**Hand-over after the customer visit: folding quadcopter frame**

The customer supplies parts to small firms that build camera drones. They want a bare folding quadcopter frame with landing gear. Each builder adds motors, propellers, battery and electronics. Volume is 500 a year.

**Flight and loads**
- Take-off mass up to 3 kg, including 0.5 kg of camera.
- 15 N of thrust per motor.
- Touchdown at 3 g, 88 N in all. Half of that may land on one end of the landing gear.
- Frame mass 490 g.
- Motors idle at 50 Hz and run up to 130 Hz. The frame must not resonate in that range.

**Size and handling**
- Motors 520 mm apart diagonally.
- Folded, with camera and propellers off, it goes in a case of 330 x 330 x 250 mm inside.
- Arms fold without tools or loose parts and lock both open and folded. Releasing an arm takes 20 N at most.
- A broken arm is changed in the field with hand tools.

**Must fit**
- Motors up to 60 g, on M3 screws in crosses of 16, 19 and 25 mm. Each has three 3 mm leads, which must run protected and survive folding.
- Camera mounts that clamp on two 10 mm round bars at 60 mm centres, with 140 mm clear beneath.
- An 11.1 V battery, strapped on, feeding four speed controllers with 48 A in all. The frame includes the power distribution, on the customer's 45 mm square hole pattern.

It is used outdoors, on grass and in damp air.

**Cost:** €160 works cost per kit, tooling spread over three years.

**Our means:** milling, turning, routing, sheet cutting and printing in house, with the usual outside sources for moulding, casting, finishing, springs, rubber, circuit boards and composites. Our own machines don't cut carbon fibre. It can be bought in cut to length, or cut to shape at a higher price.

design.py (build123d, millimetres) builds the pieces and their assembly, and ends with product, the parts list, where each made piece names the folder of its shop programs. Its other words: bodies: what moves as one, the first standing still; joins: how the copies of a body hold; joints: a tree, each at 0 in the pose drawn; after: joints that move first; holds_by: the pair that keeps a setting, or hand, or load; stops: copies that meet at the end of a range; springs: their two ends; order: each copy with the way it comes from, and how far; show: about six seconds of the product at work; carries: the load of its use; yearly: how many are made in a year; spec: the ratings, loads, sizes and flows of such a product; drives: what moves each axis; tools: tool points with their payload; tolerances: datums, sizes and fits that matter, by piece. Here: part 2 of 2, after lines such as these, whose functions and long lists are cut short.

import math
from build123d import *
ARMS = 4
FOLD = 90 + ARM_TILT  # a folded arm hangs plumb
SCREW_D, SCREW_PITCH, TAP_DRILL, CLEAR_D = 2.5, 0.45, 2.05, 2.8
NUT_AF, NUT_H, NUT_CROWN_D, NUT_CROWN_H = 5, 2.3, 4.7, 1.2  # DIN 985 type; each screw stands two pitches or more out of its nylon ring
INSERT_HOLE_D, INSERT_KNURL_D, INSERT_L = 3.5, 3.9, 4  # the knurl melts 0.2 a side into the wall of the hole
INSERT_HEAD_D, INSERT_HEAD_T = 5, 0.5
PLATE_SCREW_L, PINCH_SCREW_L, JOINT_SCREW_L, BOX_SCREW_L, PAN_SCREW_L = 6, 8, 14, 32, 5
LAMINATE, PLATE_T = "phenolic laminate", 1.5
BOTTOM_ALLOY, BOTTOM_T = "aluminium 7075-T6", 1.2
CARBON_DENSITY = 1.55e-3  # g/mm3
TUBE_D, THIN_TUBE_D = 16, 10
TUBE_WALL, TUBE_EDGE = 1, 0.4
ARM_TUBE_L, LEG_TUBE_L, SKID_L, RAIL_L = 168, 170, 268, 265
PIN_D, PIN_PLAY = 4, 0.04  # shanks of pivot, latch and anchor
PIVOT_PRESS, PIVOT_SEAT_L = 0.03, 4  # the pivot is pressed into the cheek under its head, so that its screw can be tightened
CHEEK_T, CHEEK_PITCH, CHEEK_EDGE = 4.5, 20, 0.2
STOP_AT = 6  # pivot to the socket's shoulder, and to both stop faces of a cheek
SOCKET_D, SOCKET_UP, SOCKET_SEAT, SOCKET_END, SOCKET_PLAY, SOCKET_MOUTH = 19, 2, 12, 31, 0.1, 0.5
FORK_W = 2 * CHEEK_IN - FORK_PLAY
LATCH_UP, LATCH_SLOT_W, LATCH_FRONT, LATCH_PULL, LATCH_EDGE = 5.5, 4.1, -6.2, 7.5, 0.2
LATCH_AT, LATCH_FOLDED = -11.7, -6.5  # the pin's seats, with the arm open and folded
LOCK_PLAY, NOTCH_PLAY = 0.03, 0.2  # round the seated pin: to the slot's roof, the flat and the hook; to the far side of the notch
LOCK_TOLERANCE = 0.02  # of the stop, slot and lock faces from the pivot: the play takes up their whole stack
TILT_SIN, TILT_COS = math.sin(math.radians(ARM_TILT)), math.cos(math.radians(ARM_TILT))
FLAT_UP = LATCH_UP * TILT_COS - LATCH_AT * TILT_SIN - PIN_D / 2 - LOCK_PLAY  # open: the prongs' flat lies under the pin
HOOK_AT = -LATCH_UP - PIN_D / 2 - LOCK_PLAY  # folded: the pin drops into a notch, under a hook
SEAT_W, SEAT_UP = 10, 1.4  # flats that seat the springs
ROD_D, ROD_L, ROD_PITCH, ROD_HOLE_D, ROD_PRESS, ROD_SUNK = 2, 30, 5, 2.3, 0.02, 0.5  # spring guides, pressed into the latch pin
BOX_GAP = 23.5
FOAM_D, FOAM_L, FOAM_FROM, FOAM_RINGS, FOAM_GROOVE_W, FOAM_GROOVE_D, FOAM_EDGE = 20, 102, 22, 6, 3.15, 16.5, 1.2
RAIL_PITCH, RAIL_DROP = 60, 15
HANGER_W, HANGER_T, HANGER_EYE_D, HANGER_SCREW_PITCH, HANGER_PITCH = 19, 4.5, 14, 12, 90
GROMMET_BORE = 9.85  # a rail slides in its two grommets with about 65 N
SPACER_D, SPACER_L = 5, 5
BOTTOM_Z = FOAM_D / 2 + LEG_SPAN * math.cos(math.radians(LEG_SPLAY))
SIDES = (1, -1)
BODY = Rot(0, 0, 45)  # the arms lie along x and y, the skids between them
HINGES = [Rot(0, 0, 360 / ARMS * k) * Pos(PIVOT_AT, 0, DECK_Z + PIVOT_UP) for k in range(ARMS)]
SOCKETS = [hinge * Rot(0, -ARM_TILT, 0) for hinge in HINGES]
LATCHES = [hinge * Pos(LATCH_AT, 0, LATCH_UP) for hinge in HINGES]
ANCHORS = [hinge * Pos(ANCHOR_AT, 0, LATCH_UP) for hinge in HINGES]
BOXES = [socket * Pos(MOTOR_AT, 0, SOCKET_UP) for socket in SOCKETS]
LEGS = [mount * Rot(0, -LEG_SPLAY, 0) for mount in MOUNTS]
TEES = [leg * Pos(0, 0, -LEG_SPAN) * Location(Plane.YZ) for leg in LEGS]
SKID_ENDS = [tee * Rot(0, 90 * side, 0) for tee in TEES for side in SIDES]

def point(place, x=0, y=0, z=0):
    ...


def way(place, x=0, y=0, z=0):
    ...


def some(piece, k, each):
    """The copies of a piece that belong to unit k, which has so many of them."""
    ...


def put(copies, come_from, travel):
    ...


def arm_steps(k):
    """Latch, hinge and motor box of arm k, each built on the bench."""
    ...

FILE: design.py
def gear_steps(k):
    """Leg mount and T leg of side k."""
    n, tee = k + 1, TEES[k]
    outside, inside = way(tee, z=1), way(tee, z=-1)
    slipped = [put([copy], way(tee, x=side), travel) for piece, travel in (("Foam sleeve", SKID_L / 2), ("Skid cap", 15)) for copy, side in zip(some(piece, k, 2), SIDES)]
    return [
        {"group": f"mount {n}", "steps": [{"put": [f"Leg mount-{n}"]}, put(some("Flange insert", k, 4), BELOW, 40)]},
        {"group": f"leg {n}", "steps": [
            {"put": [f"Skid tee-{n}"]}, put([f"Skid tube-{n}"], way(tee, x=1), SKID_L), put([f"Leg tube-{n}"], way(tee, y=1), 25),
            put(some("Tee nut", k, 3), inside, 15), put(some("Tee screw", k, 3), outside, 20), *slipped]},
    ]


ABOVE, BELOW = [0, 0, 1], [0, 0, -1]
EACH_ARM, EACH_LEG = range(ARMS), range(2)
ARM_PARTS = {"Arm socket": 1, "Pinch screw, thread lock": 1, "Arm tube": 1, "Motor clamp": 4, "Motor plate": 2, "Box screw": 4, "Box nut": 4}
LATCH_PARTS = {"Latch pin": 1, "Guide rod": 2, "Latch knob": 2, "Knob screw, thread lock": 2}
LATCH_HOME = round(LATCH_AT - LATCH_FOLDED, 2)
THRUST, LANDING = 15, 88  # N, at the greatest take-off mass of 3 kg: each rotor at twice hover, and a touchdown at 3 g
CARBON, ANODISED, NYLON = "#232325 plastic", "#161618 anodised aluminium", "#1e1e20 plastic"


def cap_screw(length):
    return {"bought": f"ISO4762 M{SCREW_D}x{length}", "finish": "stainless steel"}


def bought_tube(d, length):
    bore = d - 2 * TUBE_WALL
    return {"bought": f"roll-wrapped 3K carbon fibre tube {d} x {bore} x {length}, ends chamfered", "material": "carbon fibre", "finish": CARBON,
            "grams": round(math.pi / 4 * (d**2 - bore**2) * length * CARBON_DENSITY, 1)}


def female_thread(start, end):
    return [{"male": False, "d": SCREW_D, "pitch": SCREW_PITCH, "from": [0, 0, start], "to": [0, 0, end]}]


def every(joint, value):
    return {f"{joint} {k + 1}": value for k in EACH_ARM}


product = {
    "name": "Folding carbon quadcopter frame",
    "yearly": 500,
    "pieces": {
        "Bottom plate": {"folder": "bottom_plate", "material": BOTTOM_ALLOY, "finish": "#232325 anodised aluminium"},
        "Top plate": {"folder": "top_plate", "material": LAMINATE, "finish": CARBON},
        "Motor plate": {"folder": "motor_plate", "material": LAMINATE, "finish": CARBON},
        "Arm tube": bought_tube(TUBE_D, ARM_TUBE_L),
        "Leg tube": bought_tube(TUBE_D, LEG_TUBE_L),
        "Skid tube": bought_tube(THIN_TUBE_D, SKID_L),
        "Rail tube": bought_tube(THIN_TUBE_D, RAIL_L),
        "Hinge cheek": {"folder": "hinge_cheek", "material": "aluminium 7075-T6", "finish": ANODISED},
        "Arm socket": {"folder": "arm_socket", "material": "aluminium 7075-T6", "finish": ANODISED},
        "Spring anchor": {"folder": "spring_anchor", "material": "aluminium 6061-T6", "finish": ANODISED},
        "Rail hanger": {"folder": "rail_hanger", "material": "PA6-GF30", "finish": NYLON},
        "Latch knob": {"folder": "latch_knob", "material": "aluminium 6061-T6", "finish": "#d8301c anodised aluminium"},
        "Pivot pin": {"folder": "pivot_pin", "material": "stainless steel 303", "finish": "stainless steel"},
        "Latch pin": {"folder": "latch_pin", "material": "stainless steel 303", "finish": "stainless steel"},
        "Latch spring": {"folder": "latch_spring", "material": "stainless steel 302", "finish": "stainless steel"},
        "Motor clamp": {"folder": "motor_clamp", "material": "PA6-GF30", "finish": NYLON},
        "Leg mount": {"folder": "leg_mount", "material": "PA6-GF30", "finish": NYLON},
        "Skid tee": {"folder": "skid_tee", "material": "PA6-GF30", "finish": NYLON},
        "Foam sleeve": {"folder": "foam_sleeve", "material": "foam", "finish": "black foam", "inside": "#c8202c plastic"},
        "Skid cap": {"bought": f"rubber end cap for {THIN_TUBE_D} mm tube", "material": "rubber EPDM", "finish": "black rubber", "grams": 0.65},
        "Power board": {"folder": "power_board", "material": "FR4", "finish": "#14609c plastic"},
        "Grommet": {"bought": f"rubber grommet, bore {GROMMET_BORE}, for a {HANGER_EYE_D} mm hole", "material": "rubber EPDM", "finish": "black rubber", "grams": 0.85},
        "Board spacer": {"bought": f"nylon spacer {SPACER_D} x {CLEAR_D} x {SPACER_L}", "material": "PA6", "finish": "black plastic", "grams": 0.1},
        "Guide rod": {"bought": f"stainless headed dowel pin {ROD_D} x {ROD_L}, ground {ROD_PRESS} oversize", "material": "stainless steel 303", "finish": "stainless steel", "grams": 0.8},
        "Flange insert": {"bought": f"flanged brass heat-set insert M{SCREW_D} x {INSERT_L}, knurled {INSERT_KNURL_D} for a {INSERT_HOLE_D} hole", "material": "brass C360", "finish": "brass",
                          "grams": 0.22, "threads": female_thread(INSERT_HEAD_T, -INSERT_L)},
        "Pivot washer": {"bought": f"ISO7089 M{SCREW_D}", "finish": "stainless steel"},
        "Pivot screw, thread lock": {"bought": f"ISO7045 M{SCREW_D}x{PAN_SCREW_L}", "finish": "stainless steel"},
        "Anchor screw, thread lock": {"bought": f"ISO7045 M{SCREW_D}x{PAN_SCREW_L}", "finish": "stainless steel"},
        "Bottom screw, thread lock": cap_screw(PLATE_SCREW_L),
        **{name: {"bought": f"ISO7380 M{SCREW_D}x{PLATE_SCREW_L}", "finish": "stainless steel"} for name in ("Top screw, thread lock", "Flange screw, thread lock", "Hanger screw, thread lock")},
        **{name: cap_screw(PINCH_SCREW_L) for name in ("Knob screw, thread lock", "Pinch screw, thread lock")},
        **{name: cap_screw(JOINT_SCREW_L) for name in ("Leg screw", "Tee screw", "Board screw")},
        "Box screw": cap_screw(BOX_SCREW_L),
        **{name: {"bought": f"nylon-insert lock nut DIN 985 M{SCREW_D}", "material": "stainless steel 304", "finish": "stainless steel", "grams": 0.35,
                  "threads": female_thread(0, NUT_H + NUT_CROWN_H)} for name in ("Box nut", "Leg nut", "Tee nut", "Board nut")},
    },
    "bodies": {
        "frame": ["Bottom plate-1"],
        **{f"{body} {k + 1}": [copy for piece, each in parts.items() for copy in some(piece, k, each)] for body, parts in (("arm", ARM_PARTS), ("latch", LATCH_PARTS)) for k in EACH_ARM},
    },
    "joins": [
        *[[f"Pivot pin-{k + 1}", f"Hinge cheek-{2 * k + 1}", "press"] for k in EACH_ARM],
        *[[rod, f"Latch pin-{k + 1}", "press"] for k in EACH_ARM for rod in some("Guide rod", k, 2)],
        *[[f"Arm tube-{k + 1}", grip, "clamp"] for k in EACH_ARM for grip in (f"Arm socket-{k + 1}", *some("Motor clamp", k, 4))],
        *[[insert, f"Leg mount-{k + 1}", "press"] for k in EACH_LEG for insert in some("Flange insert", k, 4)],  # knurled, and melted in with an iron
        *[[f"Leg tube-{k + 1}", grip, "clamp"] for k in EACH_LEG for grip in (f"Leg mount-{k + 1}", f"Skid tee-{k + 1}")],
        *[[f"Skid tube-{k + 1}", f"Skid tee-{k + 1}", "clamp"] for k in EACH_LEG],
        *[[soft, f"Skid tube-{k + 1}", "press"] for k in EACH_LEG for soft in some("Foam sleeve", k, 2) + some("Skid cap", k, 2)],  # stretched on by hand
        *[[grommet, f"Rail tube-{k + 1}", "press"] for k in range(2) for grommet in some("Grommet", k, 2)],
        *[[f"Grommet-{n}", f"Rail hanger-{n}", "press"] for n in range(1, 5)],
    ],
    "joints": [
        # The latch locks the arm both open and folded; pulling the knobs frees it
        *[{"name": f"fold {k + 1}", "type": "hinge", "on": "frame", "moves": f"arm {k + 1}", "at": point(HINGES[k]), "axis": way(HINGES[k], y=1),
           "range": [0, FOLD], "after": {f"latch {k + 1}": LATCH_PULL}, "holds_by": [f"Latch pin-{k + 1}", f"Arm socket-{k + 1}"]} for k in EACH_ARM],
        # The latch goes forward of its locked place only while the arm is folded
        *[{"name": f"latch {k + 1}", "type": "slide", "on": "frame", "moves": f"latch {k + 1}", "at": point(LATCHES[k]), "axis": way(HINGES[k], x=-1),
           "range": [LATCH_HOME, LATCH_PULL], "after": {f"fold {k + 1}": FOLD}} for k in EACH_ARM],
    ],
    # The kit is sold without motors, battery or wiring; arms and latches are worked by hand.
    # Its board shares a 3S pack (11.1 V, 48 A) among four speed controllers that the buyer solders on.
    # The 60 A fuse for the board's plus lead and the sleeve for the motor leads are packed loose, so they have no place here.
    "drives": [],
    "stops": [stop for k in EACH_ARM for stop in (
        {"joint": f"fold {k + 1}", "at": 0, "between": [f"Arm socket-{k + 1}", f"Hinge cheek-{2 * k + 1}"]},
        {"joint": f"fold {k + 1}", "at": FOLD, "between": [f"Arm socket-{k + 1}", f"Hinge cheek-{2 * k + 1}"]},
        {"joint": f"latch {k + 1}", "at": LATCH_HOME, "between": [f"Latch pin-{k + 1}", f"Arm socket-{k + 1}"]},
        {"joint": f"latch {k + 1}", "at": LATCH_PULL, "between": [f"Latch pin-{k + 1}", f"Hinge cheek-{2 * k + 1}"]})],
    "springs": [
        {"copy": copy, "from": ["frame", point(ANCHORS[k], SEAT_UP, side * ROD_PITCH / 2)], "to": [f"latch {k + 1}", point(LATCHES[k], -SEAT_UP, side * ROD_PITCH / 2)]}
        for k in EACH_ARM for copy, side in zip(some("Latch spring", k, 2), SIDES)],
    "order": [
        *[step for k in EACH_ARM for step in arm_steps(k)],
        *[step for k in EACH_LEG for step in gear_steps(k)],
        *[{"group": f"hanger {n}", "steps": [{"put": [f"Rail hanger-{n}"]}, put([f"Grommet-{n}"], way(BODY, y=1), 12)]} for n in range(1, 5)],
        {"put": ["Bottom plate-1"]},
        put(some("Board spacer", 0, 4), ABOVE, 10), put(["Power board-1"], ABOVE, 10), put(some("Board screw", 0, 4), ABOVE, 15), put(some("Board nut", 0, 4), BELOW, 10),
        *[step for k in EACH_ARM for step in (put([f"@hinge {k + 1}"], ABOVE, 30), put(some("Bottom screw, thread lock", k, 4), BELOW, 10))],
        *[step for k in EACH_LEG for step in (put([f"@mount {k + 1}"], BELOW, 20), put(some("Flange screw, thread lock", k, 4), ABOVE, 10))],
        *[step for k in EACH_LEG for step in (
            put([f"@leg {k + 1}"], way(LEGS[k], z=-1), 35), put(some("Leg screw", k, 2), way(LEGS[k], y=1), 15), put(some("Leg nut", k, 2), way(LEGS[k], y=-1), 10))],
        *[step for k in range(4) for step in (put([f"@hanger {k + 1}"], BELOW, 20), put(some("Hanger screw, thread lock", k, 2), ABOVE, 10))],
        put(["Top plate-1"], ABOVE, 20), put(some("Top screw, thread lock", 0, 4 * ARMS), ABOVE, 10),
        *[step for k in EACH_ARM for step in (put([f"@arm {k + 1}"], way(SOCKETS[k], x=1), 30), put([f"Pinch screw, thread lock-{k + 1}"], way(SOCKETS[k], y=-1), 12))],
        put(some("Rail tube", 0, 2), way(BODY, y=-1), RAIL_L),
    ],
    "show": [
        {"move": every("latch", LATCH_PULL), "seconds": 0.6},
        {"move": every("fold", FOLD), "seconds": 1.8},
        {"move": every("latch", LATCH_HOME), "seconds": 0.6},
        {"move": every("latch", LATCH_PULL), "seconds": 0.6},
        {"move": every("fold", 0), "seconds": 1.8},
        {"move": every("latch", 0), "seconds": 0.6},
    ],
    "tools": [{"on": "Rail tube-1", "at": point(BODY, RAIL_PITCH / 2, 0, BOTTOM_Z - RAIL_DROP), "payload_kg": 0.5}],
    "carries": [
        {"on": some("Rail tube", 0, 2), "newtons": 5},
        {"on": ["Bottom plate-1"], "newtons": LANDING},
    ],
    "tolerances": {
        "Arm socket": {"general": "ISO 2768-mK", "datums": [[STOP_AT, FORK_W / 2 + 1, SOCKET_UP], [0, FORK_W / 2 - 1, PIN_D / 2]], "features": [
            {"at": at, "place": LOCK_TOLERANCE} for side in SIDES for at in (
                [LATCH_AT, side * (FORK_W / 2 - 1), FLAT_UP], [HOOK_AT, side * (FORK_W / 2 - 1), LATCH_FOLDED], [STOP_AT, side * (FORK_W / 2 + 1), SOCKET_UP])]},
        "Hinge cheek": {"general": "ISO 2768-mK", "datums": [[0, PIN_D, 0], [0, 0, CHEEK_T / 2]], "features": [
            {"at": [x, y, CHEEK_T / 2], "place": LOCK_TOLERANCE} for x, y in (
                (LATCH_AT, LATCH_UP + PIN_D / 2 + LOCK_PLAY), ((STOP_AT - LATCH_UP * TILT_SIN) / TILT_COS, LATCH_UP), (LATCH_FOLDED, -STOP_AT))]},
        "Pivot pin": {"features": [{"at": [(PIN_D + PIVOT_PRESS) / 2, 0, PIVOT_SEAT_L / 2], "size": "h6"}]},
    },
    "spec": {
        "grams": 490,
        "use": "outdoor",
        "loads": [
            *[{"on": f"Motor plate-{2 * k + 2}", "newtons": THRUST, "way": way(BOXES[k], z=1), "at": point(BOXES[k], z=BOX_GAP / 2 + PLATE_T)} for k in EACH_ARM],
            # A tilted landing, on the tips of both skids
            {"on": "Skid tube-1", "newtons": LANDING / 2, "way": ABOVE, "at": point(SKID_ENDS[0], z=FOAM_FROM + FOAM_L)},
        ],
    },
}
